**Kick-off: bottle holder for the semi-automatic screen printer**

Our printer customers decorate thin plastic bottles, which sag under the squeegee unless air holds them up from inside. We need a bottle holder with a compact air-cylinder tailstock and a blowing cone. We expect to build 200 a year.

**Bottles.** 70 to 75 mm across, 100 to 300 mm long, mouths 40 to 45 mm, up to 0.5 kg. The operator must be able to lift a released bottle straight out sideways. The squeegee presses with 30 N anywhere along the bottle, and the printer turns it at up to 100 rpm. The two ends must line up sideways within 0.5 mm.

**Air.** The printer has two sockets for 20-series plugs: one is live to clamp, the other to release. Supply is 5 bar. Clamping must hold down to 3 bar, and a fault may bring 10 bar. Air parts need a 15 bar proof rating. The bottle wants about 0.2 bar inside and must never see 1 bar. The clamp speed is adjustable, up to 500 mm/s.

**Setting, by hand.** 15 mm each way across the table, 35 mm in all along it, and tilt for tapered bottles: drive end up 3 degrees, down 1. Both shifts must be settable to 0.1 mm.

**Fits to.** Four M6 holes in the printer's table on 98 x 122 mm. The bottle axis is 226 mm above the table when level. The printer's pinion has a 15 mm bore and a set screw, and its drive follows our settings.

**Room and mass.** 850 mm long and 220 mm deep through all settings, without hoses. At most 15 kg, so that one fitter can lift it on. Ink and cleaning solvent will splash it.

**Money.** 1,200 euros factory cost, and 5,000 euros for all tooling. We are a small machine shop without a foundry, and two fitters do all the assembly.

# The design

## What the bottle asks for

Three forces matter.

- **Squeegee:** 30 N, worst beside the cone, where half the bottle adds 2.5 N. That makes 32.5 N on the tip of an extended rod.
- **Clamping:** enough to seal and turn a thin bottle, but not enough to crush it.
- **Fault:** 10 bar behind the piston, with the bottle set too tight.

The 200 mm spread of bottle lengths is a setting-up matter. Each cycle needs only enough stroke to free one bottle.

## Short stroke on a long rail

| Question | Chosen | Alternative, and why it loses |
|---|---|---|
| Range of lengths | 25 mm stroke; the tailstock slides on a T-slot rail | A 225 mm stroke covers every length, but adds 200 mm of body: about 900 mm overall against 850 |
| Bore | 25 mm: 491 mm² x 0.3 MPa = 147 N at 3 bar | 20 mm gives 94 N, less than the 110 N of the cup spring at its stop |
| Clamping force | A spring behind the cup | Direct piston force is 245 N at 5 bar and changes with the supply |
| Cylinder | Bought complete | Our own needs a finished barrel, seals and a leak test, which 200 a year and the cost aim don't carry |
| Rail | Aluminium extrusion | Steel of the same section (about 870 mm² x 610 mm) adds 2.7 kg and breaks the 15 kg limit |

The rail carries both ends, so clamping forces close within it. It stands on a tilting pivot and jack, over two crossed slides.

## Holding the bottle without crushing it

With the tailstock set right, the piston runs to its end stop, and the cup yields. Its spring has 2 mm wire, a 20 mm mean diameter and 5 coils: 81,500 x 2⁴ / (8 x 20³ x 5) = 4.1 N/mm. It is fitted 17 mm compressed. The tailstock is set so that the bottle takes 3 mm more, giving 82 N. Another 7 mm remain for bottle errors, up to 110 N.

The cup's 15 degree taper, from 76 to 69 mm, centres and drives the bottle. With friction of 0.12 it grips with 0.12 x 82 / sin 15° = 38 N at the bottle's surface. That covers the squeegee's drag even if the drag equals its 30 N press.

## Blowing from the clamp line

Only two air lines exist, so the clamp line also feeds the bottle, through the hub and a nozzle in the cone. A regulator could stick open. A 1 mm restrictor and an always-open 2.5 mm vent have nothing to stick. Their areas stand at 1 to 6.25, so a 10 bar fault gives 11 / 6.25 = 1.76 bar absolute, or 0.76 bar in the bottle. Should ink block the vent, a bottle set too tight could pass 1 bar, so the vent needs a shield, which isn't in the model yet. At 5 bar I estimate 0.2 bar. The price is a steady leak while clamped, estimated at 45 litres of free air a minute.

## A slender rod under the squeegee

The 10 mm rod carries 32.5 N about 95 mm ahead of its support: 3.1 N m, or 32 MPa. Its weakest section is the 6.1 mm neck behind the thread: 32.5 x 67 = 2.2 N m, or 98 MPa. The cylinder's own short guide is the doubtful part. I therefore press a lined bush, 10 x 12 x 8 mm, into the upright that carries the cylinder. If the piston sits about 21 mm behind the bush, the bush takes 32.5 x 116.5 / 21 = 180 N, or 2.3 N/mm². The cylinder body floats on its two screws until the rod runs freely.

## The foot takes the fault

At 10 bar the rod pushes 491 N. With the height setting at its top, this acts 122 mm above the rail: 60 N m. The foot's single M6 screw is 12 mm from the rear edge, so it sees 5 kN, about half of what a class 8.8 screw can be preloaded to. The 5 mm sole, less the screw hole, has a section modulus of 164 mm³: 365 MPa, ignoring the side skirts. C45 would yield there, so the foot is 42CrMo4, quenched and tempered, which yields at 650 MPa or more.

## Keeping both ends in line

Foot and stand straddle a 38 mm band, milled true on the rail, with 0.05 mm of play. The foot is guided over 36 mm and the stand over 40 mm, so skew moves the cone by 0.05 x 117.5 / 36 = 0.16 mm and the cup by 0.05 x 128 / 40 = 0.16 mm. The upright's 0.04 mm play in its channel adds up to 0.11 mm, at the top of the height setting. The cup's 0.08 mm play on its spindle adds 0.08 x 44.5 / 35 = 0.10 mm.

## Three settings by hand

Both slides are 60 degree dovetails with brass gibs, driven by M10 x 1.5 screws. A 0.1 mm step is 24 degrees of knob. The lower slide carries less than 12 kg, so friction of 0.2 asks for about 24 N, or 0.2 x 24 x 0.01 = 0.05 N m at its knob; the upper one needs less. Each slide has a lock screw.

The rail pivots on a pressed-in steel trunnion. A jack 213.5 mm away lifts it 0.4 degrees a turn. The rail and its load weigh about 50 N, so the wheel needs at most 0.1 N m. The threads hold themselves, and a brass-tipped screw locks the jack.

## Pieces and how they are made

Tooling money goes into the rail profile and the dies for the gibs' drawn strip. Everything else comes from stock, without patterns or moulds.

| Pieces | Material | Process, and what it asks |
|---|---|---|
| Base, long slide, plates, jack bracket, yoke, upright, stand, foot nut | C45, blackened | Milled from blocks and flat bar; each plate's dowel holes and bush seat share a set-up |
| Saddle | Cast-iron bar | Milled; carries both nut threads directly |
| Foot | 42CrMo4 | Milled; channel cut while the block is solid |
| Gibs | Brass C360 | Drawn strip, sawn |
| Rail | 6063-T6 | Extruded, sawn, band milled, anodised |
| Lead screws, knobs, jack screw, hub, bearing spacer | 11SMnPb30 | Turned |
| Trunnion, spindle | C45 | Turned; spindle seats ground |
| Cone | 6061-T6 | Turned; bearing seat and grooves in one chucking |
| Nozzle | Stainless 303 | Turned |
| Cup | Acetal | Turned |
| Cup spring | Spring steel | Coiled |

Bought: cylinder with rubber bumpers, two 608 and two 6202 bearings, wrapped bushes, U-cup, speed controllers, fittings and standard hardware.

## Hoses that follow the rod

Two 6 x 4 mm lines share a spiral wrap. The clamp line splits at a Y connector to the rear port and the hub. The release line loops over to the front port, with enough slack to clear the cone. The cylinder's controllers throttle the exhaust; the hub's throttles the feed.

## Building and servicing it

1. Slides, gibs, screws and plates go together on the base.
2. Trunnion and stand go on the rail. The yoke slides onto the jack's head, then the rail drops between the pivot ears and into the yoke, and is clamped in both.
3. Spindle and bearings go into the stand, then spring and cup onto the spindle.
4. Foot, upright and cylinder follow, then hub, cone and nozzle, then the air lines.

Removing the nozzle with a 4 mm key frees the cone, its bearings and its seal.

## Check against the brief

| Target | Verdict |
|---|---|
| Bottles 70–75 mm, 100–300 mm long | Met; a 75 mm bottle can be 334 mm long, but sits only 1.9 mm deep in the cup; the cone, 36 to 66 mm, takes the 40 to 45 mm mouths |
| Lifts out sideways | Missed; the loose bottle needs the rest called for below. The stroke is enough: the worst case (70 mm bottle, 45 mm mouth) needs 21.9 of 25 mm, so a bottle may be 3.1 mm longer than the one set up |
| 30 N squeegee, 0.5 kg bottle | To be tested; the side load allowed on the piston must be confirmed by the supplier |
| Line-up 0.5 mm | Missed at worst; the plays worked above add to 0.53 mm, before the rod's own. Foot and stand must fit the band more closely, then be tested |
| 100 rpm | Met; sealed ball bearings at both ends, of sizes good for over 10,000 rpm |
| Holds at 3 bar | Met; 147 N against 110 N |
| 10 bar fault, 15 bar proof | To be tested; foot at 365 MPa, and the suppliers must confirm 15 bar proof for air parts ordered for 10 bar |
| 0.2 bar inside, never 1 bar | To be tested once the vent has its shield; 0.76 bar calculated at the fault with the vent clear |
| 500 mm/s, adjustable | To be tested through the M5 ports |
| Cross ±15 mm, along 35 mm | Met; -20 to +24 mm, and 44 mm |
| Tilt +3 / -1 degrees | Met; +3.8 / -1.7 |
| Settable to 0.1 mm | Not shown; each lead screw's 0.1 mm end play already equals the step, so its knob must sit closer, then be tested for backlash |
| 850 x 220 mm | Met; 731 x 195 mm through all settings; the rest must keep within the limits too |
| 15 kg | To be weighed with that rest; 13.5 kg by estimate without it, which leaves it 1.5 kg |
| Table holes, axis height, pinion, plugs | Met; 98 x 122 mm for M6, 110 + 116 = 226 mm, a 14.96 mm tail with a flat, 20-series plugs |
| Ink and solvent | To be tested on cup and seals |
| 1,200 euros, 5,000 euros tooling | Not costed; served by the bought cylinder, stock material and few special profiles; pieces, assembly and dies must be priced before release |

One weak spot I can't accept. Nothing supports the bottle from below, so a hand must take it as the cone withdraws, and hold it as the cone comes in with 245 N. The holder can't be released until a rest carries the loose bottle and still lets it out sideways, and the printer runs either stroke to its end only while a two-hand control is held. The model still lacks both the rest and the two-hand control.

A fixed cradle won't do as the rest. The cup's 76 mm mouth leaves a 75 mm bottle (76 - 75) / 2 = 0.5 mm all round, so the cradle could hold it no lower than that. The turning bottle would then rub on it, and smear its fresh print. To be worked out is a rest that drops clear while the bottle turns, touches it only where it isn't printed, and can be set for its diameter, length and taper. The two-hand control belongs to the printer: its builders must agree to it, and settle what the valve does when a hand lets go in mid-stroke.

Two others stay open. Only seal drag and the hub's hose keep the rod from turning; they must be shown to outdo the drag of the turning cone, or the rod needs a guide. The cone's height is lined up by hand, and needs a gauge.

design.py (build123d, millimetres) builds the pieces and their assembly, and ends with product, the parts list, where each made piece names the folder of its shop programs. Its other words: bodies: what moves as one, the first standing still; joins: how the copies of a body hold; joints: a tree, each at 0 in the pose drawn; holds_by: the pair that keeps a setting, or hand, or load; stops: copies that meet at the end of a range; loops: pins that close a linkage; couples: gears, screws, belts and cables; springs: their two ends; cables: drawn only; order: each copy with the way it comes from, and how far; show: about six seconds of the product at work; stands: false if it is held, hung or bolted down; mounted: what a wall, door or bench holds; comes_out: pulls right out; slack: loose by nature, but captive; along: threaded on before the wire is fixed; part_of: the larger machine; in_place: wound, tied or threaded where it sits; yearly: how many are made in a year; spec: the ratings, loads, sizes and flows of such a product; drives: what moves each axis; tools: tool points with their payload; tolerances: datums, sizes and fits that matter, by piece. Part 1 of 2:

FILE: design.py
"""Compact air cylinder with a blowing cone: the tailstock of a bottle holder for a screen printer."""

import math

from build123d import *


# Holes and threads
PITCH = {5: 0.8, 6: 1, 8: 1.25, 10: 1.5}
CORE = {5: 4.2, 6: 5, 8: 6.8, 10: 8.5}
CLEAR = {5: 5.5, 6: 6.6, 8: 9}
COUNTERBORE = {5: 10, 6: 11, 8: 17}  # the last takes a washer
LEAD_IN = 0.3
RUN = 0.04  # play of running fits, taken off the shaft
WASHER_T = 1.6

# Dovetails, 60 degrees, each with a gib
DOVETAIL_ANGLE = 60
FLANK = 1 / math.tan(math.radians(DOVETAIL_ANGLE))
LAND, WAY_ROOF = 1, 0.5  # blunted edges, and room over a way
GIB_T, CROSS_GIB_ROOM = 5, 0.6  # the cross gib is set by screws; the long gib is faced to fit, and lies on its flank from end to end
GIB_POCKET_D, GIB_POCKET = 6, 2  # the screw tips keep the gib from creeping

# Base
BASE_X = 194
BASE_L, BASE_W, FLANGE_T = 126, 140, 9
BOLTS = [(x, y) for x in (-49, 49) for y in (-61, 61)]
COUNTERSINK_D = 13.8  # four ISO 10642 M6 screws into the printer's table lie under the face that the saddle runs on
CROSS_ROOT, CROSS_H = 54, 9
CROSS_SCREW_Z = 26
STOP_X, STOP_SINK, STOP_L = -17, 9, 12  # stop screw of the cross slide
PLATE_T = 9
PLATE_SCREWS, PLATE_DOWELS = (-22, 22), (-9, 9)  # one pattern for both plates and the jack bracket
PLATE_SINK, PLATE_TAP = 5.4, 11
DOWEL_D, DOWEL_L, DOWEL_SEAT = 4, 12, 6.5  # m6 in H7 in base and long slide, shut in between two blind holes
DOWEL_SLIP_D = 4.05  # both plates and the jack bracket slip over their dowels
CROSS_PLATE_W, CROSS_PLATE_Z0, CROSS_PLATE_Z1, CROSS_PLATE_R = 60, 1, 38, 10

# Saddle
SADDLE_W, DECK_Z = 84, 35
LONG_ROOT, LONG_H = 32, 21
LONG_SCREW_Z = 39
NUT_DEPTH = 64
CROSS_TRAVEL = (-20, 24)
STOP_SLOT_W, STOP_SLOT_H = 7, 13
CROSS_GIB_SCREWS, CROSS_GIB_SCREW_L, CROSS_GIB_Z, CROSS_GIB_RELIEF = (-25, 25), 20, 4.5, 12
CROSS_LOCK_L = 35  # a screw between them locks the slide
CROSS_GIB_HOLES = (CROSS_GIB_SCREWS[0], 0, CROSS_GIB_SCREWS[1])

# Long slide, with end plate and jack bracket
TABLE_X, TABLE_L, TABLE_W, TABLE_H, TABLE_BEVEL = 175, 174, 86, 39, 2
TABLE_X0, TABLE_X1 = TABLE_X - TABLE_L / 2, TABLE_X + TABLE_L / 2
TABLE_HOLES_Z, LONG_GIB_L = 30, 170
LOCK_SCREW_Z, LOCK_SCREW_L = 15, 25  # it only locks: slackened, it leaves the slide its running play and no more
END_PLATE_W, END_PLATE_Z0, END_PLATE_Z1, EAR_BEVEL = 64, 23, 105, 1
END_NOTCH_W, END_NOTCH_Z, NOTCH_R = 45, 75, 6
BUSH_D, BUSH_L = 10, 8  # H7 seat; the wrapped bush is sold oversize
BRACKET_L, BRACKET_W, BRACKET_BACK, BRACKET_STEP_Z, BRACKET_SINK = 50, 60, 19, 24, 7
JACK_X, JACK_LOCK_Z, JACK_LOCK_L = 297, 13, 20
BRASS_TIP_D, BRASS_TIP_OUT, BRASS_TIP_IN = 3.8, 1.9, 1.7  # of the drag screw
JACK_WHEEL_D, JACK_WHEEL_T, JACK_HUB_D, JACK_HUB_T, JACK_L = 38, 8, 16, 4, 61.5
JACK_HEAD_D, JACK_HEAD_T, JACK_NECK_D, JACK_TIP_L = 8, 2.1, 5, 5.5  # the head passes through its nut
JACK_CROWN_D, JACK_CROWN = 3, 0.5  # the yoke rocks on it
JACK_SLOT_W, JACK_SLOT_LIP, JACK_CHAMBER_W, JACK_CHAMBER_H = 5.1, 2, 10, 2.5  # by this T-slot the jack holds the rail down and sideways; the web over it bears the yoke's set screws
JACK_TRAVEL = (-6.5, 14)
YOKE_T, YOKE_W, YOKE_Z0, YOKE_Z1, YOKE_NOTCH_W, YOKE_SCREW_Z, YOKE_SCREW_L = 18, 74, 66, 105, 45, 97, 16  # its set screws are tightened to 4 N m

# Lead screws and knobs
LEAD_D, LEAD_L, LEAD_COLLAR_D, LEAD_COLLAR_T = 10, 65, 14, 4  # the collar runs 1 over the base's way
JOURNAL_D, JOURNAL_L, JOURNAL_FLAT, JOURNAL_FLAT_L = 8, 27, 1, 6  # the flat's ends keep the knob on
KNOB_D, KNOB_L, KNOB_NECK_D, KNOB_NECK_L = 24, 38, 20, 17
KNOB_GROOVE_D, KNOB_GROOVE_AT, KNOB_GROOVE_W = 18, 5, 2
KNOB_BORE_L, KNOB_SCREW_AT, KNOB_SCREW_L, KNOB_PLAY = 20, 11, 6, 0.1
JOURNAL_FLAT_AT = PLATE_T + KNOB_PLAY + KNOB_SCREW_AT
LONG_TRAVEL = (BASE_X + BASE_L / 2 - TABLE_X1, BASE_X - BASE_L / 2 - TABLE_X0 - LEAD_COLLAR_T)

# Rail
RAIL_X0, RAIL_L, RAIL_TOP = -177, 610, 110
RAIL_W, RAIL_H, BAND_W, LEDGE = 44, 30, 38, 3
RAIL_BEVEL = 10
BAND_STOCK, BAND_BEVEL = 0.4, 0.5  # the band is extruded oversize, and milled true on top and on both flanks
SLOT_W, SLOT_LIP, SLOT_DEPTH = 15, 8, 17
CHAMBER_W, CHAMBER_BEVEL = 24, 2
PIVOT_X, PIVOT_Z, PIVOT_D, PIVOT_L = TABLE_X0 - PLATE_T / 2, 86.5, 6, 16  # the shoulders run in H7 bores
# A steel trunnion is pressed through the rail. Once the tilt is set, the pivot screws clamp both ears on its ends.
TRUNNION_D, TRUNNION_PRESS, TRUNNION_HEAD_D, TRUNNION_SEAT, TRUNNION_SPOT_D = 9, 0.02, 11, 13.5, 13
TRUNNION_PILOT, TRUNNION_TAP = 7.5, 17.5  # the shoulders stay 1 off the pilots' floors, so that the heads bear
TRUNNION_END = (END_NOTCH_W - RUN) / 2
TEE_L, TEE_BASE_W, TEE_BASE_T, TEE_NECK_W, TEE_NECK_H = 24, 23, 6.5, 14.6, 7
GUIDE_W, GUIDE_H = BAND_W + 0.05, 2.6  # groove by which foot and stand straddle the band: it keeps cone and cup in line

# Foot and upright
AXIS_H = 116
AXIS_Z = RAIL_TOP + AXIS_H
FOOT_X0, FOOT_X1, FOOT_W, FOOT_T, FOOT_R, FOOT_SCREW_X = -36, 5.5, 46, 5, 5, -24
LEG_T, LEG_H = 6, 48
HEIGHT_SCREW_Z, HEIGHT_TRAVEL = 25, 6
HEIGHT_SLOT = 2 * HEIGHT_TRAVEL + 6 - CLEAR[6]  # between its centres
UPRIGHT_T, UPRIGHT_W, UPRIGHT_Z0, UPRIGHT_Z1 = 8, 40, 8, 137
UPRIGHT_BEVEL_Y, UPRIGHT_BEVEL_Z = 4.5, 7
CHANNEL_W = UPRIGHT_W + RUN
ROD_BUSH_D = 12  # H7 seat of a wrapped bush, as long as the upright is thick: it centres the cylinder, and guides its rod under the squeegee

# Cylinder: a Taiyo 10S-1, bought complete with its labels
BORE, STROKE, ROD_D = 25, 25, 10
BAR, MOST_BAR, PROOF_BAR = 5, 10, 15
BODY_W, BODY_L, BODY_R = 40, 50, 6
CHANNEL_EDGE, CHANNEL_DROP, BARREL_R = 1.5, 3.5, 15.5  # two switch channels in one corner
RIB_W, RIB_TIP, RIB_R, EDGE_R = 3.5, 21, 1, 0.6
MOUNT = 14  # two M5 screws on the diagonal of a 28 mm square
MOUNT_SINK_D, MOUNT_SINK = 9, 5.5
ROD_ROOM = 47
PORTS = (12, 43.5)  # M5 air ports, from the front face
PORT_TAP, PORT_DRILL = 4.8, 6.2
PORT_BORE = 1.5  # the clear bore that a port needs
ROD_OUT = 32.5  # from the front face to the rod's shoulder, at full stroke
ROD_L = ROD_OUT + ROD_ROOM - STROKE
ROD_THREAD, ROD_THREAD_L, ROD_FLATS, ROD_FLATS_L = 8, 17, 8, 5
ROD_END_D = 9.6  # under size along the flats, so that their edges clear the bush
LABEL_L, LABEL_W, LABEL_T, RATING_LABEL_Y, WARNING_LABEL_DROP = 38, 10, 0.1, 8.5, 6.5

# Hub and cone
HUB_X, HUB_D, HUB_L = 41, 26, 23
HUB_NECK_D, HUB_NECK_L, HUB_FLATS, HUB_FLATS_TURN = 19, 4, 17, 15
HUB_TAP, HUB_DRILL = 10.5, 12.5
HUB_PORT_AT, HUB_PORT_SEAT, HUB_PORT_SPOT_D, HUB_PORT_TURN = 16.5, 12, 10, 40
HUB_SHOULDER_D, HUB_AIRWAY_D, HUB_AIRWAY_AT = 12, 3, 15.5
# The blowing air comes in by a restrictor and leaves by a vent that is always open, and points down and back.
# With the needle wide open the bottle gets 0.2 bar from 5 bar, and under 0.8 from 10, whatever its mouth and however hard it is clamped.
RESTRICTOR_D, VENT_D, VENT_AT = 1, 2.5, 20
ROD_NUT_AF, ROD_NUT_T = 13, 5
CONE_X, CONE_D, CONE_RIM, CONE_TIP_D, CONE_L, CONE_R = 65.5, 66, 8.5, 36, 34, 1.5
B608 = (8, 12.5, 22, 7)  # bore, inner ring, outside, width
CONE_CLIP_LIP, CONE_GROOVE_D, CONE_GROOVE_W = 1.5, 23, 1.1  # DIN 472 for a 22 mm bore
CONE_SEAT_D, HUB_JOURNAL_D = B608[2] - 0.01, B608[0] - 0.01  # tight round the rings that turn, sliding in those that stand
CONE_BEARING_AT = CONE_CLIP_LIP + CONE_GROOVE_W
CONE_SHOULDER = CONE_BEARING_AT + 2 * B608[3]
CUP_SEAL_D, CUP_SEAL_H, CUP_SEAL_GROOVE_W, CUP_SEAL_BORE = 14, 3, 3.5, 10.3  # U-cup 10 x 14 x 3
CONE_RELIEF_D, CONE_RELIEF_L, CONE_BORE, CONE_SEAL_AT = 18, 1, CUP_SEAL_BORE, 20
HUB_SHOULDER = CONE_X + CONE_BEARING_AT - HUB_X
HUB_END = CONE_X + CONE_SHOULDER - HUB_X - 0.5  # it ends inside the front bearing, so that the nozzle clamps the inner rings
NOZZLE_L, NOZZLE_THREAD_L, NOZZLE_TAP, NOZZLE_BORE, NOZZLE_KEY, NOZZLE_KEY_L = 17, 8, 9.5, 2, 4, 4

# Cup stand
STAND_X, STAND_L, STAND_POST_T, STAND_FOOT_T, STAND_HEAD_H, STAND_BOLT_AT = 393, 40, 20, 12, 44, 10
STAND_BOLT_X = STAND_X + STAND_BOLT_AT
STAND_BOLT_L, STAND_BOLT_SINK = 45, 7  # driven from under the rail, since the stand's head is in the way above
FLANGE_NUT = (13, 17.9, 8)  # DIN 6923 M8: across flats, flange, height; its teeth hold it while the bolt is driven
B6202 = (15, 21.4, 35, 11)
SPINDLE_SEAT_D = B6202[0] + 0.01  # m5 in the rings that turn; those that stand slide into H7
STAND_CLIP_LIP, STAND_GROOVE_D, STAND_GROOVE_W = 3, 37, 1.6  # DIN 472 for a 35 mm bore
STAND_BORE_L, STAND_BACK_D = 37, 30
SPACER_D, SPACER_BORE = 20, 15.1  # between the inner rings: the rear one is pressed home on it
FRONT_BEARING_X = STAND_X + STAND_CLIP_LIP + STAND_GROOVE_W
REAR_BEARING_X = STAND_X + STAND_BORE_L - B6202[3]
SPACER_L = REAR_BEARING_X - FRONT_BEARING_X - B6202[3]
CUP_X, CUP_D, CUP_L, CUP_BOSS_D, CUP_BOSS_L, CUP_R = 285, 83, 62, 45, 16, 2
# The seat is one taper: it centres bottles of 70 to 75, drives them with about 1.3 N m, and is too steep to lock.
# A 72 mm bottle sits 7.5 deep. The stroke then frees mouths to 50 straight, and to 59 if the base is tilted in first.
CUP_MOUTH_D = 76
CUP_SEAT_ANGLE, CUP_DEPTH = 15, 13
CUP_FLOOR_D = CUP_MOUTH_D - 2 * CUP_DEPTH * math.tan(math.radians(CUP_SEAT_ANGLE))
CUP_GIVE, CUP_SET = 10, 3  # all its travel, and what a clamped bottle takes of it
CUP_RECESS_D, CUP_RECESS_DEPTH, CUP_POCKET_D, CUP_POCKET_L = 26, 27, 23, 16  # for the circlip and for the spring
SPRING_X = CUP_X + CUP_L + CUP_BOSS_L - CUP_POCKET_L
SPINDLE_X, SPINDLE_END, SPINDLE_D = 308.5, 481, 15
SPINDLE_STOP_D, SPINDLE_COLLAR_X, SPINDLE_COLLAR_D, SPINDLE_COLLAR_T, SPINDLE_NECK_D = 17, 382, 22, 5, 19
SHAFT_GROOVE_D, SHAFT_GROOVE_W, SHAFT_CLIP_T = 14.3, 1.1, 1  # DIN 471 for a 15 mm shaft
KEY_X, KEY_W, KEY_L, KEY_SHAFT, KEY_HUB = 337, 5, 16, 3, 2.3  # DIN 6885 A
KEYWAY_W = KEY_W - 0.02  # P9: the key sits tight in the shaft
TAIL_FLAT, TAIL_FLAT_L = 1, 25  # for the set screw of the printer's pinion
SPRING_D, SPRING_WIRE, SPRING_COILS, SPRING_FREE = 22, 2, 5, 52  # 4.1 N/mm: 69 N fitted, 82 N on a bottle, 110 N at the stop
SPRING_L = SPINDLE_COLLAR_X - SPRING_X
SETTING_TRAVEL = (RAIL_X0 - FOOT_X0, CUP_X + CUP_DEPTH - CONE_X - CONE_L - 1)  # from the rail's end until the cone nears the cup's floor

# Air fittings, all for 6 x 4 tube
TUBE_D, SOCKET_D, SOCKET_DEPTH, RING_D = 6, 11.6, 12, 12
BANJO_D, BANJO_H, BANJO_AXIS, BANJO_REACH, STEM_D, STEM_THREAD_L = 9.6, 13, 8, 20, 6.5, 3.5
BANJO_SEAM_AT, BANJO_SEAM, BANJO_SLEEVE, Y_SLEEVE = 2, 0.4, 3.8, 2.4  # a seam round the foot; how far the release rings stand out
AIRWAY_D = 2.5
WASHER_M5 = (5, 8, 0.5)  # seals the M5 thread
SWIVELS = (26, -22, 35)  # front, rear and hub controller
Y_L, Y_SPREAD, Y_SOCKET_D = 41, 12.5, 13
Y_STEM, Y_ALONG, Y_ACROSS = (41.5, -37, 125), (-0.21, 0.83, 0.52), (0.54, -0.34, 0.77)
PLUG_L = 38
WRAP_D, WRAP_T, WRAP_PITCH, WRAP_GAP = 14, 0.7, 12, 1
WRAP_PATH = [(156, -96, 38), (184, -106, 22), (225, -122, 12), (270, -138, 7.5), (315, -148, 7.5), (354, -148, 7.5), (390, -136, 7.5),
             (421, -109, 7.5), (443, -64, 7.5), (457, -13, 7.5), (457, 38, 7.5), (438, 96, 7.5), (398, 146, 7.5), (356, 166, 7.5)]

UP, DOWN = (Align.CENTER, Align.CENTER, Align.MIN), (Align.CENTER, Align.CENTER, Align.MAX)
EAST, WEST, NORTH, SOUTH, ABOVE, BELOW = (1, 0, 0), (-1, 0, 0), (0, 1, 0), (0, -1, 0), (0, 0, 1), (0, 0, -1)


def facing(normal, points):
    """Places on a face, each with its z pointing out of it."""
    return Locations(*[Plane(point, z_dir=normal) for point in points])


def drilled(d, depth):
    Cylinder(d / 2, depth, align=DOWN, mode=Mode.SUBTRACT)


def seat(d, depth):
    """A hole with a lead-in."""
    drilled(d, depth)
    Cone(d / 2, d / 2 + LEAD_IN, LEAD_IN, align=DOWN, mode=Mode.SUBTRACT)


def tapped(d, depth, drill=None):
    """A blind thread, drilled three pitches deeper unless said otherwise."""
    seat(d, depth)
    drilled(CORE[d], drill or depth + 3 * PITCH[d])


def counterbored(d, sink, depth):
    drilled(COUNTERBORE[d], sink)
    drilled(CLEAR[d], depth)


def outline(points, plane=Plane.XZ):
    """A sketch through corners (u, v), or (u, v, radius) where one is rounded."""
    with BuildSketch(plane) as sketch:
        with BuildLine():
            Polyline(*[p[:2] for p in points], close=True)
        make_face()
        for u, v, radius in [p for p in points if len(p) > 2]:
            fillet(sketch.vertices().sort_by_distance((u, v, 0))[0], radius)
    return sketch.sketch


def both_sides(half):
    return half + [(-u, *rest) for u, *rest in reversed(half)]


def turned(*runs):
    """A section to revolve about z, from runs of (diameter, z)."""
    return outline([(d / 2, *rest) for run in runs for d, *rest in run])


def groove(d0, d1, z, width):
    """The section of a groove between two diameters, from z upward."""
    return turned([(d0, z), (d1, z), (d1, z + width), (d0, z + width)])


def thread_profile(d, shoulder, tip):
    """A male thread from its tip to the shoulder, with a chamfer and a relief."""
    way, pitch = math.copysign(1, tip - shoulder), PITCH[d]
    root, bevel = round(d - 1.5 * pitch, 1), round(1.5 * pitch, 1) / 2
    return [(root, tip), (d, tip - way * bevel), (d, shoulder + way * (1.5 * pitch + bevel)), (root, shoulder + way * 1.5 * pitch), (root, shoulder)]


def way_section(root, height):
    top = root / 2 + (height - LAND) * FLANK
    return both_sides([(root / 2, 0), (top, height - LAND), (top, height)])


def groove_section(root, height, room=0):
    """The groove over a way; the gib lies on its negative side."""
    roof = height + WAY_ROOF
    side = lambda half: [(half + LAND * FLANK, 0), (half + LAND * FLANK, LAND), (half + roof * FLANK, roof)]
    return side(root / 2 + RUN) + [(-u, v) for u, v in reversed(side(root / 2 + RUN + GIB_T + room))]


def gib_section(root, height):
    inner, outer, low = root / 2 + RUN, root / 2 + RUN + GIB_T, WAY_ROOF / 2
    high = height + low
    return [(-inner - (low + LAND) * FLANK, low), (-inner - (low + LAND) * FLANK, low + LAND), (-inner - high * FLANK, high),
            (-outer - (high - LAND) * FLANK, high), (-outer - (high - LAND) * FLANK, high - LAND), (-outer - low * FLANK, low)]


def gib_floor(root, z):
    """From the middle of a way to where a gib screw bears."""
    return root / 2 + RUN + GIB_T + z * FLANK - GIB_POCKET


def notched(width, z0, z1, notch, floor):
    """A plate with two ears for the rail."""
    return both_sides([(width / 2, z0), (width / 2, z1 - EAR_BEVEL), (width / 2 - EAR_BEVEL, z1), (notch / 2 + EAR_BEVEL, z1), (notch / 2, z1 - EAR_BEVEL), (notch / 2, floor, NOTCH_R)])


# Compound slide

def make_base():
    with BuildPart() as base:
        Box(BASE_L, BASE_W, FLANGE_T, align=UP)
        extrude(outline(way_section(CROSS_ROOT, CROSS_H), Plane.XZ.shift_origin((0, 0, FLANGE_T))), BASE_W / 2, both=True)
        with facing(ABOVE, [(x, y, FLANGE_T) for x, y in BOLTS]):
            CounterSinkHole(CLEAR[6] / 2, COUNTERSINK_D / 2, FLANGE_T, 90)
        with facing(BELOW, [(STOP_X, 0, 0)]):
            drilled(COUNTERBORE[6], STOP_SINK)
            drilled(6, FLANGE_T + CROSS_H)
        with facing(NORTH, [(x, BASE_W / 2, FLANGE_T) for x in PLATE_SCREWS]):
            tapped(5, PLATE_TAP)
        with facing(NORTH, [(x, BASE_W / 2, FLANGE_T) for x in PLATE_DOWELS]):
            seat(DOWEL_D, DOWEL_SEAT)
    return base.part


STOP_SLOT = (-CROSS_TRAVEL[1] - 1, -CROSS_TRAVEL[0] - (STOP_SLOT_W - 6) / 2)


def make_saddle():
    deck = DECK_Z - FLANGE_T
    with BuildPart() as saddle:
        Box(BASE_L, SADDLE_W, deck, align=UP)
        extrude(outline(way_section(LONG_ROOT, LONG_H), Plane.YZ.shift_origin((0, 0, deck))), BASE_L / 2, both=True)
        extrude(outline(groove_section(CROSS_ROOT, CROSS_H, CROSS_GIB_ROOM)), SADDLE_W / 2, both=True, mode=Mode.SUBTRACT)
        with BuildSketch():
            with Locations((STOP_X, sum(STOP_SLOT) / 2)):
                SlotCenterToCenter(STOP_SLOT[1] - STOP_SLOT[0], STOP_SLOT_W, rotation=90)
        extrude(amount=STOP_SLOT_H, mode=Mode.SUBTRACT)
        with facing(WEST, [(-BASE_L / 2, 0, LONG_SCREW_Z - FLANGE_T)]):
            tapped(LEAD_D, NUT_DEPTH)
        with facing(NORTH, [(0, SADDLE_W / 2, CROSS_SCREW_Z - FLANGE_T)]):
            tapped(LEAD_D, NUT_DEPTH)
        with facing(WEST, [(-BASE_L / 2, y, CROSS_GIB_Z) for y in CROSS_GIB_HOLES]):
            seat(CLEAR[5], CROSS_GIB_RELIEF)
            drilled(5, (BASE_L - CROSS_ROOT) / 2)
    return saddle.part


def make_cross_gib():
    with BuildPart() as gib:
        extrude(outline(gib_section(CROSS_ROOT, CROSS_H)), SADDLE_W / 2, both=True)
        with facing(EAST, [(-gib_floor(CROSS_ROOT, CROSS_GIB_Z), y, CROSS_GIB_Z) for y in CROSS_GIB_HOLES]):
            drilled(GIB_POCKET_D, GIB_T)
    return gib.part


def make_long_gib():
    with BuildPart() as gib:
        extrude(outline(gib_section(LONG_ROOT, LONG_H), Plane.YZ), LONG_GIB_L / 2, both=True)
        with facing(NORTH, [(0, -gib_floor(LONG_ROOT, LOCK_SCREW_Z), LOCK_SCREW_Z)]):
            drilled(GIB_POCKET_D, GIB_T)
    return gib.part


def make_long_slide():
    with BuildPart() as slide:
        Box(TABLE_L, TABLE_W, TABLE_H, align=UP)
        chamfer(slide.edges().filter_by(Axis.X).group_by(Axis.Z)[-1], TABLE_BEVEL)
        extrude(outline(groove_section(LONG_ROOT, LONG_H), Plane.YZ), TABLE_L / 2, both=True, mode=Mode.SUBTRACT)
        with facing(SOUTH, [(0, -TABLE_W / 2, LOCK_SCREW_Z)]):
            seat(5, (TABLE_W - LONG_ROOT) / 2)
        for end in (WEST, EAST):
            with facing(end, [(end[0] * TABLE_L / 2, y, TABLE_HOLES_Z) for y in PLATE_SCREWS]):
                tapped(5, PLATE_TAP)
            with facing(end, [(end[0] * TABLE_L / 2, y, TABLE_HOLES_Z) for y in PLATE_DOWELS]):
                seat(DOWEL_D, DOWEL_SEAT)
    return slide.part


CROSS_PLATE = both_sides([(CROSS_PLATE_W / 2, CROSS_PLATE_Z0), (CROSS_PLATE_W / 2, CROSS_PLATE_Z1, CROSS_PLATE_R)])
END_PLATE = notched(END_PLATE_W, END_PLATE_Z0, END_PLATE_Z1, END_NOTCH_W, END_NOTCH_Z)
YOKE = notched(YOKE_W, YOKE_Z0, YOKE_Z1, YOKE_NOTCH_W, RAIL_TOP - RAIL_H)


def bearing_plate_holes(screws_at, bush_at):
    with facing(ABOVE, [(x, screws_at, PLATE_T) for x in PLATE_SCREWS]):
        counterbored(5, PLATE_SINK, PLATE_T)
    with facing(BELOW, [(x, screws_at, 0) for x in PLATE_DOWELS]):
        seat(DOWEL_SLIP_D, DOWEL_SEAT)
    with facing(ABOVE, [(0, bush_at, PLATE_T)]):
        seat(BUSH_D, PLATE_T)


def make_cross_plate():
    with BuildPart() as plate:
        extrude(outline(CROSS_PLATE, Plane.XY), PLATE_T, dir=ABOVE)
        bearing_plate_holes(FLANGE_T, CROSS_SCREW_Z)
    return plate.part


def make_end_plate():
    with BuildPart() as plate:
        extrude(outline(END_PLATE, Plane.XY), PLATE_T, dir=ABOVE)
        bearing_plate_holes(DECK_Z + TABLE_HOLES_Z, LONG_SCREW_Z)
        for side in (EAST, WEST):
            with facing(side, [(side[0] * END_PLATE_W / 2, PIVOT_Z, PLATE_T / 2)]):
                seat(PIVOT_D, END_PLATE_W / 2)
    return plate.part


BRACKET = [(0, 0), (BRACKET_L, 0), (BRACKET_L, BRACKET_STEP_Z), (BRACKET_BACK, BRACKET_STEP_Z), (BRACKET_BACK, TABLE_H), (0, TABLE_H)]


def make_jack_bracket():
    jack = JACK_X - TABLE_X1
    with BuildPart() as bracket:
        extrude(outline(BRACKET), BRACKET_W / 2, both=True)
        with facing(BELOW, [(jack, 0, 0)]):
            seat(LEAD_D, BRACKET_STEP_Z)
        with facing(SOUTH, [(jack, -BRACKET_W / 2, JACK_LOCK_Z)]):
            seat(8, BRACKET_W / 2)
        with facing(EAST, [(BRACKET_BACK, y, TABLE_HOLES_Z) for y in PLATE_SCREWS]):
            counterbored(5, BRACKET_SINK, BRACKET_BACK)
        with facing(WEST, [(0, y, TABLE_HOLES_Z) for y in PLATE_DOWELS]):
            seat(DOWEL_SLIP_D, DOWEL_SEAT)
    return bracket.part


JACK_ROOF = YOKE_Z0 + JACK_SLOT_LIP + JACK_CHAMBER_H
JACK_SLOT = both_sides([(JACK_SLOT_W / 2, YOKE_Z0), (JACK_SLOT_W / 2, YOKE_Z0 + JACK_SLOT_LIP), (JACK_CHAMBER_W / 2, YOKE_Z0 + JACK_SLOT_LIP), (JACK_CHAMBER_W / 2, JACK_ROOF)])


def make_yoke():
    with BuildPart() as yoke:
        extrude(outline(YOKE, Plane.XY), YOKE_T, dir=ABOVE)
        extrude(outline(JACK_SLOT, Plane.XY), YOKE_T, dir=ABOVE, mode=Mode.SUBTRACT)
        for side in (EAST, WEST):
            with facing(side, [(side[0] * YOKE_W / 2, YOKE_SCREW_Z, YOKE_T / 2)]):
                seat(8, YOKE_W / 2)
    return yoke.part


LEAD_THREAD = [*thread_profile(LEAD_D, LEAD_COLLAR_T, LEAD_L), (LEAD_COLLAR_D - 1, LEAD_COLLAR_T), (LEAD_COLLAR_D, LEAD_COLLAR_T - 0.5)]
LEAD_JOURNAL = [(JOURNAL_D - 1, -JOURNAL_L), (JOURNAL_D - RUN / 2, 0.5 - JOURNAL_L), (JOURNAL_D - RUN / 2, 0), (LEAD_COLLAR_D - 1, 0), (LEAD_COLLAR_D, 0.5)]


def make_lead_screw():
    with BuildPart() as screw:
        revolve(turned([(0, LEAD_L)], LEAD_THREAD, LEAD_JOURNAL[::-1], [(0, -JOURNAL_L)]), Axis.Z)
        with Locations((JOURNAL_D / 2 - JOURNAL_FLAT, 0, -JOURNAL_FLAT_AT)):
            Box(JOURNAL_D, JOURNAL_D, JOURNAL_FLAT_L, align=(Align.MIN, Align.CENTER, Align.CENTER), mode=Mode.SUBTRACT)
    return screw.part


KNOB = [(KNOB_NECK_D - 1, 0), (KNOB_NECK_D, -0.5), (KNOB_NECK_D, -KNOB_NECK_L), (KNOB_D, -KNOB_NECK_L - 2), (KNOB_D, 1 - KNOB_L), (KNOB_D - 2, -KNOB_L)]


def make_knob():
    with BuildPart() as knob:
        revolve(turned([(0, 0)], KNOB, [(0, -KNOB_L)]), Axis.Z)  # the grip is knurled
        revolve(groove(KNOB_GROOVE_D, KNOB_D, -KNOB_GROOVE_AT - KNOB_GROOVE_W, KNOB_GROOVE_W), Axis.Z, mode=Mode.SUBTRACT)
        seat(JOURNAL_D, KNOB_BORE_L)
        with facing(EAST, [(KNOB_NECK_D / 2, 0, -KNOB_SCREW_AT)]):
            drilled(5, KNOB_NECK_D / 2)
    return knob.part


JACK_TIP = [(JACK_CROWN_D, JACK_L), (JACK_HEAD_D, JACK_L - JACK_CROWN)]
JACK_SHANK = [(JACK_HEAD_D, JACK_L - JACK_TIP_L), (LEAD_D, JACK_L - JACK_TIP_L - 1), *thread_profile(LEAD_D, JACK_WHEEL_T + JACK_HUB_T, JACK_L)[2:],
              (JACK_HUB_D - 1, JACK_WHEEL_T + JACK_HUB_T), (JACK_HUB_D, JACK_WHEEL_T + JACK_HUB_T - 0.5), (JACK_HUB_D, JACK_WHEEL_T), (JACK_WHEEL_D - 2, JACK_WHEEL_T), (JACK_WHEEL_D, JACK_WHEEL_T - 1)]
JACK_WHEEL = [(JACK_WHEEL_D - 2, 0), (JACK_WHEEL_D, 1)]


def make_jack_screw():
    with BuildPart() as jack:
        revolve(turned([(0, JACK_L)], JACK_TIP, JACK_SHANK, JACK_WHEEL[::-1], [(0, 0)]), Axis.Z)  # the wheel is knurled
        revolve(groove(JACK_NECK_D, LEAD_D, JACK_L - JACK_TIP_L, JACK_TIP_L - JACK_HEAD_T), Axis.Z, mode=Mode.SUBTRACT)
    return jack.part


# Rail and what stands on it

def rail_section(band):
    """The profile, with the corners of its raised band from the slot outward."""
    return both_sides([(CHAMBER_W / 2 - CHAMBER_BEVEL, -SLOT_DEPTH), (CHAMBER_W / 2, CHAMBER_BEVEL - SLOT_DEPTH), (CHAMBER_W / 2, -SLOT_LIP, 0.5), (SLOT_W / 2, -SLOT_LIP, 0.5), *band,
                       (RAIL_W / 2, -LEDGE, 1), (RAIL_W / 2, RAIL_BEVEL - RAIL_H, 2), (RAIL_W / 2 - RAIL_BEVEL, -RAIL_H, 2)])


BAND = [(SLOT_W / 2, -BAND_BEVEL), (SLOT_W / 2 + BAND_BEVEL, 0), (BAND_W / 2 - BAND_BEVEL, 0), (BAND_W / 2, -BAND_BEVEL), (BAND_W / 2, -LEDGE)]


def make_rail():
    with BuildPart() as rail:
        extrude(outline(rail_section(BAND), Plane.YZ), RAIL_L, dir=EAST)
        for side in (NORTH, SOUTH):
            with facing(side, [(PIVOT_X - RAIL_X0, side[1] * TRUNNION_SEAT, PIVOT_Z - RAIL_TOP)]):
                Cylinder(TRUNNION_SPOT_D / 2, RAIL_W, align=UP, mode=Mode.SUBTRACT)
                seat(TRUNNION_D, TRUNNION_SEAT)
        with facing(BELOW, [(STAND_BOLT_X - RAIL_X0, 0, -RAIL_H)]):
            counterbored(8, STAND_BOLT_SINK, RAIL_H - SLOT_LIP)
    return rail.part


TRUNNION_SHANK = [(TRUNNION_D - 0.1 - 2 * LEAD_IN, TRUNNION_END), (TRUNNION_D - 0.1, TRUNNION_END - LEAD_IN), (TRUNNION_D - 0.1, TRUNNION_SEAT + 1), (TRUNNION_D + TRUNNION_PRESS, TRUNNION_SEAT),
                  (TRUNNION_D + TRUNNION_PRESS, -TRUNNION_SEAT), (TRUNNION_HEAD_D, -TRUNNION_SEAT)]
TRUNNION_HEAD = [(TRUNNION_HEAD_D - 2 * LEAD_IN, -TRUNNION_END), (TRUNNION_HEAD_D, LEAD_IN - TRUNNION_END)]


def make_trunnion():
    with BuildPart() as trunnion:
        revolve(turned([(0, TRUNNION_END)], TRUNNION_SHANK, TRUNNION_HEAD[::-1], [(0, -TRUNNION_END)]), Axis.Z)
        for end in (ABOVE, BELOW):
            with facing(end, [(0, 0, end[2] * TRUNNION_END)]):
                seat(PIVOT_D, TRUNNION_PILOT)
                tapped(5, TRUNNION_TAP)
    return trunnion.part


TEE_BASE = both_sides([(TEE_L / 2 - 1, -TEE_BASE_W / 2), (TEE_L / 2, 1 - TEE_BASE_W / 2), (TEE_L / 2, TEE_BASE_W / 2 - 1), (TEE_L / 2 - 1, TEE_BASE_W / 2)])


def make_foot_nut():
    with BuildPart() as nut:
        extrude(outline(TEE_BASE, Plane.XY), TEE_BASE_T, dir=BELOW)
        Box(TEE_L, TEE_NECK_W, TEE_NECK_H, align=UP)
        with facing(ABOVE, [(0, 0, TEE_NECK_H)]):
            seat(6, TEE_NECK_H + TEE_BASE_T)
    return nut.part


FOOT = [(FOOT_X0, -GUIDE_H), (FOOT_X1, -GUIDE_H), (FOOT_X1, LEG_H), (-LEG_T, LEG_H), (-LEG_T, FOOT_T, FOOT_R), (FOOT_X0, FOOT_T)]


def guide_groove(length):
    Box(length, GUIDE_W, GUIDE_H, align=DOWN, mode=Mode.SUBTRACT)
    extrude(outline(both_sides([(GUIDE_W / 2 + LEAD_IN, -GUIDE_H), (GUIDE_W / 2, LEAD_IN - GUIDE_H)]), Plane.YZ), length / 2, both=True, mode=Mode.SUBTRACT)


def make_foot():
    with BuildPart() as foot:
        extrude(outline(FOOT), FOOT_W / 2, both=True)
        guide_groove(-2 * FOOT_X0)
        Box(FOOT_X1, CHANNEL_W, 2 * LEG_H, align=(Align.MIN, Align.CENTER, Align.CENTER), mode=Mode.SUBTRACT)
        with BuildSketch(Plane.YZ):
            with Locations((0, HEIGHT_SCREW_Z)):
                SlotCenterToCenter(HEIGHT_SLOT, CLEAR[6], rotation=90)
        extrude(amount=-LEG_T, mode=Mode.SUBTRACT)
        with facing(BELOW, [(FOOT_SCREW_X, 0, 0)]):
            seat(CLEAR[6], FOOT_T)
    return foot.part


UPRIGHT = both_sides([(UPRIGHT_W / 2, UPRIGHT_Z0), (UPRIGHT_W / 2, UPRIGHT_Z1 - UPRIGHT_BEVEL_Z), (UPRIGHT_W / 2 - UPRIGHT_BEVEL_Y, UPRIGHT_Z1)])
MOUNTS = [(MOUNT, MOUNT), (-MOUNT, -MOUNT)]


def make_upright():
    with BuildPart() as upright:
        extrude(outline(UPRIGHT, Plane.XY), UPRIGHT_T, dir=ABOVE)
        with facing(BELOW, [(0, AXIS_H, 0)]):
            seat(ROD_BUSH_D, UPRIGHT_T)
        with facing(BELOW, [(x, AXIS_H + y, 0) for x, y in MOUNTS]):
            seat(5, UPRIGHT_T)
        with facing(BELOW, [(0, HEIGHT_SCREW_Z, 0)]):
            seat(6, UPRIGHT_T)
    return upright.part


STAND_TOP, STAND_CHIN, STAND_THROAT = AXIS_H + STAND_HEAD_H / 2, AXIS_H - STAND_HEAD_H / 2, STAND_L - STAND_POST_T
STAND = [(0, -GUIDE_H), (STAND_L, -GUIDE_H), (STAND_L, STAND_TOP), (0, STAND_TOP), (0, STAND_CHIN), (STAND_THROAT, STAND_CHIN, 1), (STAND_THROAT, STAND_FOOT_T, 1), (0, STAND_FOOT_T)]


def make_stand():
    with BuildPart() as stand:
        extrude(outline(STAND), RAIL_W / 2, both=True)
        guide_groove(2 * STAND_L)
        with facing(BELOW, [(STAND_BOLT_AT, 0, 0)]):
            seat(CLEAR[8], STAND_FOOT_T)
        with facing(WEST, [(0, 0, AXIS_H)]):
            seat(B6202[2], STAND_BORE_L)
            drilled(STAND_BACK_D, STAND_L)
        with facing(WEST, [(STAND_CLIP_LIP, 0, AXIS_H)]):
            drilled(STAND_GROOVE_D, STAND_GROOVE_W)
    return stand.part


# The spindle's z runs along the rail from its nose.
SPINDLE_L, SPINDLE_STOP, SPINDLE_COLLAR = SPINDLE_END - SPINDLE_X, SPRING_X + CUP_GIVE - SPINDLE_X, SPINDLE_COLLAR_X - SPINDLE_X
SPINDLE_SHOULDER = FRONT_BEARING_X - SPINDLE_X
SPINDLE_GROOVES = (CUP_X + CUP_RECESS_DEPTH - SHAFT_CLIP_T - SPINDLE_X, STAND_X + STAND_BORE_L - SPINDLE_X)
SPINDLE_NOSE = [(SPINDLE_D - 1.5, 0), (SPINDLE_D - 2 * RUN, 0.7), (SPINDLE_D - 2 * RUN, SPINDLE_STOP), (SPINDLE_STOP_D, SPINDLE_STOP), (SPINDLE_STOP_D, SPINDLE_COLLAR),
                (SPINDLE_COLLAR_D - 1, SPINDLE_COLLAR), (SPINDLE_COLLAR_D, SPINDLE_COLLAR + 0.5)]
SPINDLE_TAIL = [(SPINDLE_D - 2, SPINDLE_L), (SPINDLE_D - RUN, SPINDLE_L - 1), (SPINDLE_D - RUN, SPINDLE_GROOVES[1] + SHAFT_GROOVE_W), (SPINDLE_SEAT_D, SPINDLE_GROOVES[1]), (SPINDLE_SEAT_D, SPINDLE_SHOULDER),
                (SPINDLE_NECK_D, SPINDLE_SHOULDER), (SPINDLE_NECK_D, SPINDLE_COLLAR + SPINDLE_COLLAR_T), (SPINDLE_COLLAR_D, SPINDLE_COLLAR + SPINDLE_COLLAR_T - 1)]


def make_spindle():
    with BuildPart() as spindle:
        revolve(turned([(0, 0)], SPINDLE_NOSE, SPINDLE_TAIL[::-1], [(0, SPINDLE_L)]), Axis.Z)
        for z in SPINDLE_GROOVES:
            revolve(groove(SHAFT_GROOVE_D, SPINDLE_COLLAR_D, z, SHAFT_GROOVE_W), Axis.Z, mode=Mode.SUBTRACT)
        with BuildSketch(Plane.YZ.offset(SPINDLE_D / 2 - KEY_SHAFT)):
            with Locations((0, KEY_X - SPINDLE_X)):
                SlotOverall(KEY_L, KEYWAY_W, rotation=90)
        extrude(amount=KEY_W, mode=Mode.SUBTRACT)
        with Locations((SPINDLE_D / 2 - TAIL_FLAT, 0, SPINDLE_L)):
            Box(SPINDLE_D, SPINDLE_D, TAIL_FLAT_L, align=(Align.MIN, Align.CENTER, Align.MAX), mode=Mode.SUBTRACT)
    return spindle.part


def make_bearing_spacer():
    with BuildPart() as spacer:
        Cylinder(SPACER_D / 2, SPACER_L, align=UP)
        chamfer(spacer.edges().filter_by(GeomType.CIRCLE), LEAD_IN)
        Hole(SPACER_BORE / 2)
    return spacer.part


CUP_RIM = [(CUP_D - 2, 0), (CUP_D, 1)]
CUP_BACK = [(CUP_BOSS_D, CUP_L + CUP_BOSS_L, CUP_R), (CUP_BOSS_D, CUP_L), (CUP_D, CUP_L, CUP_R)]
CUP_INSIDE = [(CUP_MOUTH_D, 0), (CUP_FLOOR_D, CUP_DEPTH), (CUP_RECESS_D, CUP_DEPTH), (CUP_RECESS_D, CUP_RECESS_DEPTH), (SPINDLE_D, CUP_RECESS_DEPTH)]


def make_cup():
    with BuildPart() as cup:
        revolve(turned(CUP_INSIDE, [(SPINDLE_D, CUP_L + CUP_BOSS_L)], CUP_BACK, CUP_RIM[::-1]), Axis.Z)
        with facing(ABOVE, [(0, 0, CUP_L + CUP_BOSS_L)]):
            seat(CUP_POCKET_D, CUP_POCKET_L)
        with facing(ABOVE, [(0, 0, SPRING_X - CUP_X)]):
            seat(SPINDLE_D, LEAD_IN)
        with Locations((0, 0, CUP_RECESS_DEPTH)):
            Box(SPINDLE_D / 2 + KEY_HUB, KEY_W + 2 * RUN, CUP_L, align=(Align.MIN, Align.CENTER, Align.MIN), mode=Mode.SUBTRACT)
    return cup.part


def make_cup_spring():
    with BuildPart() as spring:
        Cylinder(SPRING_D / 2, SPRING_L, align=UP)
        Hole(SPRING_D / 2 - SPRING_WIRE)
    return spring.part


# Blowing head

HUB_FRONT = [(B608[0] - 1, HUB_END), (HUB_JOURNAL_D, HUB_END - 0.5), (HUB_JOURNAL_D, HUB_SHOULDER), (HUB_SHOULDER_D, HUB_SHOULDER), (HUB_SHOULDER_D, HUB_L), (HUB_D - 1, HUB_L), (HUB_D, HUB_L - 0.5)]
HUB_BACK = [(HUB_NECK_D - 1, 0), (HUB_NECK_D, 0.5), (HUB_NECK_D, HUB_NECK_L), (HUB_D - 1, HUB_NECK_L), (HUB_D, HUB_NECK_L + 0.5)]


def make_hub():
    with BuildPart() as hub:
        revolve(turned([(0, HUB_END)], HUB_FRONT, HUB_BACK[::-1], [(0, 0)]), Axis.Z)
        with PolarLocations((HUB_FLATS + HUB_D) / 2, 2, HUB_FLATS_TURN):
            Box(HUB_D, HUB_D, HUB_NECK_L, align=UP, mode=Mode.SUBTRACT)
        with facing(BELOW, [(0, 0, 0)]):
            tapped(ROD_THREAD, HUB_TAP, HUB_DRILL)
        with facing(ABOVE, [(0, 0, HUB_END)]):
            tapped(5, NOZZLE_TAP)
            drilled(HUB_AIRWAY_D, HUB_END - HUB_AIRWAY_AT)
        with facing(EAST, [(HUB_PORT_SEAT, 0, HUB_PORT_AT)]):
            Cylinder(HUB_PORT_SPOT_D / 2, HUB_D, align=UP, mode=Mode.SUBTRACT)
            tapped(5, PORT_TAP, PORT_DRILL)
            drilled(RESTRICTOR_D, HUB_PORT_SEAT)
        with facing(SOUTH, [(0, -HUB_D / 2, VENT_AT)]):
            drilled(VENT_D, HUB_D / 2)
    return hub.part


CONE_FRONT = [(CONE_TIP_D, CONE_L, CONE_R), (CONE_D, CONE_RIM)]
CONE_BACK = [(CONE_D - 1, 0), (CONE_D, 0.5)]
CONE_INSIDE = [(B608[2] + 2 * LEAD_IN, 0), (CONE_SEAT_D, LEAD_IN), (CONE_SEAT_D, CONE_SHOULDER), (CONE_RELIEF_D, CONE_SHOULDER), (CONE_RELIEF_D, CONE_SHOULDER + CONE_RELIEF_L), (CONE_BORE, CONE_SHOULDER + CONE_RELIEF_L)]


def make_cone():
    with BuildPart() as cone:
        revolve(turned(CONE_FRONT, CONE_BACK[::-1], CONE_INSIDE, [(CONE_BORE, CONE_L)]), Axis.Z)
        revolve(groove(0, CONE_GROOVE_D, CONE_CLIP_LIP, CONE_GROOVE_W), Axis.Z, mode=Mode.SUBTRACT)
        revolve(groove(0, CUP_SEAL_D, CONE_SEAL_AT, CUP_SEAL_GROOVE_W), Axis.Z, mode=Mode.SUBTRACT)
        with facing(ABOVE, [(0, 0, CONE_L)]):
            seat(CONE_BORE, LEAD_IN)
    return cone.part


NOZZLE_SHANK = [*thread_profile(5, 0, -NOZZLE_THREAD_L), (ROD_D - 0.6, 0), (ROD_D, 0.8)]
NOZZLE_TIP = [(ROD_D - 1, NOZZLE_L), (ROD_D, NOZZLE_L - 0.5)]
NOZZLE_PILOT_L = NOZZLE_KEY_L + 2


def make_nozzle():
    with BuildPart() as nozzle:
        revolve(turned([(0, -NOZZLE_THREAD_L)], NOZZLE_SHANK, NOZZLE_TIP[::-1], [(0, NOZZLE_L)]), Axis.Z)
        Hole(NOZZLE_BORE / 2)
        with facing(ABOVE, [(0, 0, NOZZLE_L)]):
            drilled(NOZZLE_KEY, NOZZLE_PILOT_L)
        with BuildSketch(Plane.XY.offset(NOZZLE_L)):
            RegularPolygon(NOZZLE_KEY / 2, 6, major_radius=False)
        extrude(amount=-NOZZLE_KEY_L, mode=Mode.SUBTRACT)
    return nozzle.part


# Bought parts

def hexagon(across, z=0):
    with BuildSketch(Plane.XY.offset(z)) as sketch:
        RegularPolygon(across / 2, 6, major_radius=False)
    return sketch.sketch


def make_ring(bore, outside, height):
    with BuildPart() as ring:
        Cylinder(outside / 2, height, align=UP)
        Hole(bore / 2)
    return ring.part


def make_cap_screw(d, length):
    head, key = {5: (8.5, 4), 6: (10, 5), 8: (13, 6)}[d]
    with BuildPart() as screw:
        revolve(turned([(0, d), (head - 1, d), (head, d - 0.5), (head, 0), (d, 0), (d, 0.6 - length), (d - 1.2, -length), (0, -length)]), Axis.Z)
        extrude(hexagon(key, d), -0.55 * d, mode=Mode.SUBTRACT)
    return screw.part


def make_set_screw(d, length):
    with BuildPart() as screw:
        revolve(turned([(0, 0), (d - 0.8, 0), (d, -0.4), (d, 0.6 - length), (d - 1.2, -length), (0, -length)]), Axis.Z)
        extrude(hexagon(d / 2), -d / 2, mode=Mode.SUBTRACT)
    return screw.part


def make_jack_drag_screw():
    with BuildPart() as screw:
        with Locations((0, 0, BRASS_TIP_OUT)):
            Cylinder(8 / 2, JACK_LOCK_L - BRASS_TIP_OUT, align=UP)
        chamfer(screw.edges().filter_by(GeomType.CIRCLE), 0.6 * PITCH[8])
        Cylinder(BRASS_TIP_D / 2, BRASS_TIP_OUT + BRASS_TIP_IN, align=UP, mode=Mode.SUBTRACT)
        extrude(hexagon(4, JACK_LOCK_L), -5, mode=Mode.SUBTRACT)
    return screw.part


def make_jack_drag_tip():
    with BuildPart() as tip:
        Cylinder(BRASS_TIP_D / 2, BRASS_TIP_OUT + BRASS_TIP_IN, align=UP)
        chamfer(tip.edges().sort_by(Axis.Z)[0], 0.3)
    return tip.part


def make_flange_nut():
    across, flange, height = FLANGE_NUT
    with BuildPart() as nut:
        extrude(hexagon(across), height)
        revolve(turned([(0, 0), (across + 3, 0), (across + 3, height - 1), (across - 0.5, height), (0, height)]), Axis.Z, mode=Mode.INTERSECT)
        revolve(turned([(0, 0), (flange, 0), (flange, 1.2), (across - 0.5, 2.4), (0, 2.4)]), Axis.Z)
        Hole(8 / 2)
    return nut.part

def make_rod_nut():
    with BuildPart() as nut:
        extrude(hexagon(ROD_NUT_AF), ROD_NUT_T)
        revolve(turned([(ROD_THREAD, 0), (ROD_NUT_AF, 0), (ROD_NUT_AF + 3, 0.9), (ROD_NUT_AF + 3, ROD_NUT_T - 0.9), (ROD_NUT_AF, ROD_NUT_T), (ROD_THREAD, ROD_NUT_T)]), Axis.Z, mode=Mode.INTERSECT)
    return nut.part


def make_pivot_screw():
    top, shoulder = PIVOT_L + 4.5, PIVOT_D - RUN / 2
    with BuildPart() as screw:
        revolve(turned([(0, top), (9.2, top), (10, top - 0.4), (10, PIVOT_L), (shoulder, PIVOT_L), (shoulder, 0), (3.9, 0), (3.9, -2.4), (5, -2.4), (5, -9), (4, -9.5), (0, -9.5)]), Axis.Z)
        extrude(hexagon(3, top), -2.4, mode=Mode.SUBTRACT)
    return screw.part


def make_dowel():
    with BuildPart() as dowel:
        Cylinder(DOWEL_D / 2, DOWEL_L, align=UP)
        chamfer(dowel.edges().filter_by(GeomType.CIRCLE), 0.4)
    return dowel.part


def make_key():
    with BuildPart() as key:
        with BuildSketch():
            SlotOverall(KEY_L, KEY_W)
        extrude(amount=KEY_W)
    return key.part


def make_inner_ring(bearing):
    bore, shoulder, _, width = bearing
    return make_ring(bore, shoulder, width)


def make_outer_ring(bearing):
    """With its balls and seals, which stand back from the faces."""
    _, shoulder, outside, width = bearing
    race = outside - 0.3 * (outside - shoulder)
    with BuildPart() as ring:
        revolve(turned([(shoulder + 0.1, 0.3), (race, 0.3), (race, 0), (outside - 0.6, 0), (outside, 0.3), (outside, width - 0.3), (outside - 0.6, width), (race, width), (race, width - 0.3), (shoulder + 0.1, width - 0.3)]), Axis.Z)
    return ring.part


def make_bore_circlip(groove_d, thick, back, lug, gap):
    outer = groove_d / 2
    eyes = [(side * (gap / 2 + 2), -math.sqrt((outer - lug + 2) ** 2 - (gap / 2 + 2) ** 2)) for side in (-1, 1)]
    with BuildPart() as clip:
        with BuildSketch():
            Circle(outer)
            with Locations((0, -0.2 * back)):
                Circle(outer - 0.8 * back, mode=Mode.SUBTRACT)
            Rectangle(gap, groove_d, align=(Align.CENTER, Align.MAX), mode=Mode.SUBTRACT)
            with Locations(*eyes):
                Circle(1.9)
                Circle(1, mode=Mode.SUBTRACT)
        extrude(amount=thick)
    return clip.part


def make_shaft_circlip():
    inner, back, lug, gap = SHAFT_GROOVE_D / 2, 2.2, 3.6, 3.3
    with BuildPart() as clip:
        with BuildSketch():
            with Locations((0, 0.2 * back)):
                Circle(inner + 0.8 * back)
            Rectangle(3 * gap, inner + lug, align=(Align.CENTER, Align.MAX))
            Circle(inner + lug, mode=Mode.INTERSECT)
            Circle(inner, mode=Mode.SUBTRACT)
            Rectangle(gap, 2 * inner, align=(Align.CENTER, Align.MAX), mode=Mode.SUBTRACT)
            with Locations((-gap, -inner - 1.2), (gap, -inner - 1.2)):
                Circle(0.85, mode=Mode.SUBTRACT)
        extrude(amount=SHAFT_CLIP_T)
    return clip.part


def make_cup_seal():
    """Its lips open toward +z and are drawn free, a little into nozzle and groove."""
    middle = (ROD_D + CUP_SEAL_D) / 2
    with BuildPart() as seal:
        revolve(turned([(ROD_D + 0.2, 0), (CUP_SEAL_D - 0.2, 0), (CUP_SEAL_D - 0.1, 1.2), (CUP_SEAL_D + 0.5, 2.5), (CUP_SEAL_D - 0.2, CUP_SEAL_H), (middle + 0.8, CUP_SEAL_H), (middle, 1.5),
                        (middle - 0.8, CUP_SEAL_H), (ROD_D + 0.2, CUP_SEAL_H), (ROD_D - 0.5, 2.5), (ROD_D + 0.1, 1.2)]), Axis.Z)
    return seal.part


def body_section():
    """A rounded square; at one corner the barrel lies open in two switch channels with a rib between."""
    half, diagonal = BODY_W / 2, math.sqrt(0.5)
    floor = (CHANNEL_EDGE + half - CHANNEL_DROP) * diagonal
    corner = lambda out, side: ((side - out) * diagonal, (side + out) * diagonal)
    with BuildSketch() as section:
        add(outline([(half, half, BODY_R), (-CHANNEL_EDGE, half, EDGE_R), (-CHANNEL_EDGE, half - CHANNEL_DROP, EDGE_R), (CHANNEL_DROP - half, CHANNEL_EDGE, EDGE_R),
                     (-half, CHANNEL_EDGE, EDGE_R), (-half, -half, BODY_R), (half, -half, BODY_R)], Plane.XY))
        Circle(BARREL_R)
        add(outline([corner(floor, RIB_W / 2), (*corner(RIB_TIP, RIB_W / 2), RIB_R), (*corner(RIB_TIP, -RIB_W / 2), RIB_R), corner(floor, -RIB_W / 2)], Plane.XY))
        fillet(section.vertices().filter_by(lambda v: abs(math.hypot(v.X, v.Y) - BARREL_R) < 0.01), RIB_R)
    return section.sketch


def make_cylinder_body():
    """Its z runs along the rod and points out of the front face; the ports face +x."""
    with BuildPart() as body:
        extrude(body_section(), BODY_L, dir=BELOW)
        seat(ROD_D, ROD_ROOM)
        for side, z in ((ABOVE, 0), (BELOW, -BODY_L)):
            with facing(side, [(x, y, z) for x, y in MOUNTS]):
                drilled(MOUNT_SINK_D, MOUNT_SINK)
                drilled(CLEAR[5], BODY_L / 2)
        with facing(EAST, [(BODY_W / 2, 0, -z) for z in PORTS]):
            tapped(5, PORT_TAP, PORT_DRILL)
    return body.part


def make_piston_rod():
    """Its shoulder lies on z = 0."""
    shank = ROD_D - RUN / 2
    with BuildPart() as rod:
        revolve(turned([(0, ROD_THREAD_L)], thread_profile(ROD_THREAD, 0, ROD_THREAD_L),
                       [(ROD_D - 1.2, 0), (ROD_END_D, -1), (ROD_END_D, -ROD_FLATS_L), (shank, -ROD_FLATS_L - 1), (shank, -ROD_L), (0, -ROD_L)]), Axis.Z)
        with Locations(*[(side * (ROD_FLATS + ROD_D) / 2, 0, 0) for side in (-1, 1)]):
            Box(ROD_D, ROD_D, ROD_FLATS_L, align=DOWN, mode=Mode.SUBTRACT)
    return rod.part


def make_label():
    with BuildPart() as label:
        with BuildSketch():
            RectangleRounded(LABEL_L, LABEL_W, 0.5)
        extrude(amount=LABEL_T)
    return label.part


def make_controller_stem():
    """Threaded stem with hexagon, needle, lock nut and knob; its washer seats on z = 0."""
    with BuildPart() as stem:
        revolve(turned([(0, -STEM_THREAD_L), (4.2, -STEM_THREAD_L), (5, 0.4 - STEM_THREAD_L), (5, WASHER_M5[2]), (9, WASHER_M5[2]), (9, 1), (STEM_D, 1), (STEM_D, BANJO_H), (2.5, BANJO_H), (2.5, 19.3),
                        (7.8, 19.3), (8.5, 19.7), (8.5, 20.9), (7.8, 21.3), (2.5, 21.3), (2.5, 22.5), (5.2, 22.5), (5.2, 26.3), (4, 27), (0, 27)]), Axis.Z)
        extrude(hexagon(8, BANJO_H), 3)
        with facing(ABOVE, [(0, 0, BANJO_AXIS + AIRWAY_D / 2)]):
            drilled(AIRWAY_D, BANJO_H)
        with facing(EAST, [(0, 0, BANJO_AXIS)]):
            Cylinder(AIRWAY_D / 2 - 0.2, BANJO_D, mode=Mode.SUBTRACT)
    return stem.part


def socket_bore():
    """The tube's seat and the room for the release ring, from the ring's face."""
    drilled(TUBE_D + 0.1, SOCKET_DEPTH)
    drilled(TUBE_D + 2, 6.5)


def socket_shell(d, neck, length, sleeve):
    return turned([(0, -sleeve), (d - 0.8, -sleeve), (d, -sleeve - 0.4), (d, -SOCKET_DEPTH - 1), (neck, -SOCKET_DEPTH - 2.5), (neck, -length), (0, -length)])


def make_controller_body():
    mouth = Plane((BANJO_REACH, 0, BANJO_AXIS), z_dir=EAST)
    with BuildPart() as body:
        revolve(turned([(0, 1), (BANJO_D, 1), (BANJO_D, BANJO_H - 0.5), (BANJO_D - 1, BANJO_H), (0, BANJO_H)]), Axis.Z)
        revolve(groove(BANJO_D - BANJO_SEAM, SOCKET_D, BANJO_SEAM_AT, BANJO_SEAM), Axis.Z, mode=Mode.SUBTRACT)
        revolve(mouth * socket_shell(SOCKET_D, BANJO_D - 1.2, BANJO_REACH, BANJO_SLEEVE), Axis(mouth.origin, EAST))
        Hole(STEM_D / 2)
        with Locations(mouth):
            socket_bore()
            drilled(AIRWAY_D, BANJO_REACH)
    return body.part


def make_release_ring():
    with BuildPart() as ring:
        revolve(turned([(TUBE_D + 0.1, -6), (TUBE_D + 2, -6), (TUBE_D + 2, -1.8), (RING_D, -1.8), (RING_D, -0.4), (RING_D - 0.8, 0), (TUBE_D + 0.7, 0), (TUBE_D + 0.1, -0.3)]), Axis.Z)
    return ring.part


Y_MOUTHS = [Plane((0, 0, 0), z_dir=BELOW), *[Plane((side * Y_SPREAD / 2, 0, Y_L), z_dir=ABOVE) for side in (1, -1)]]
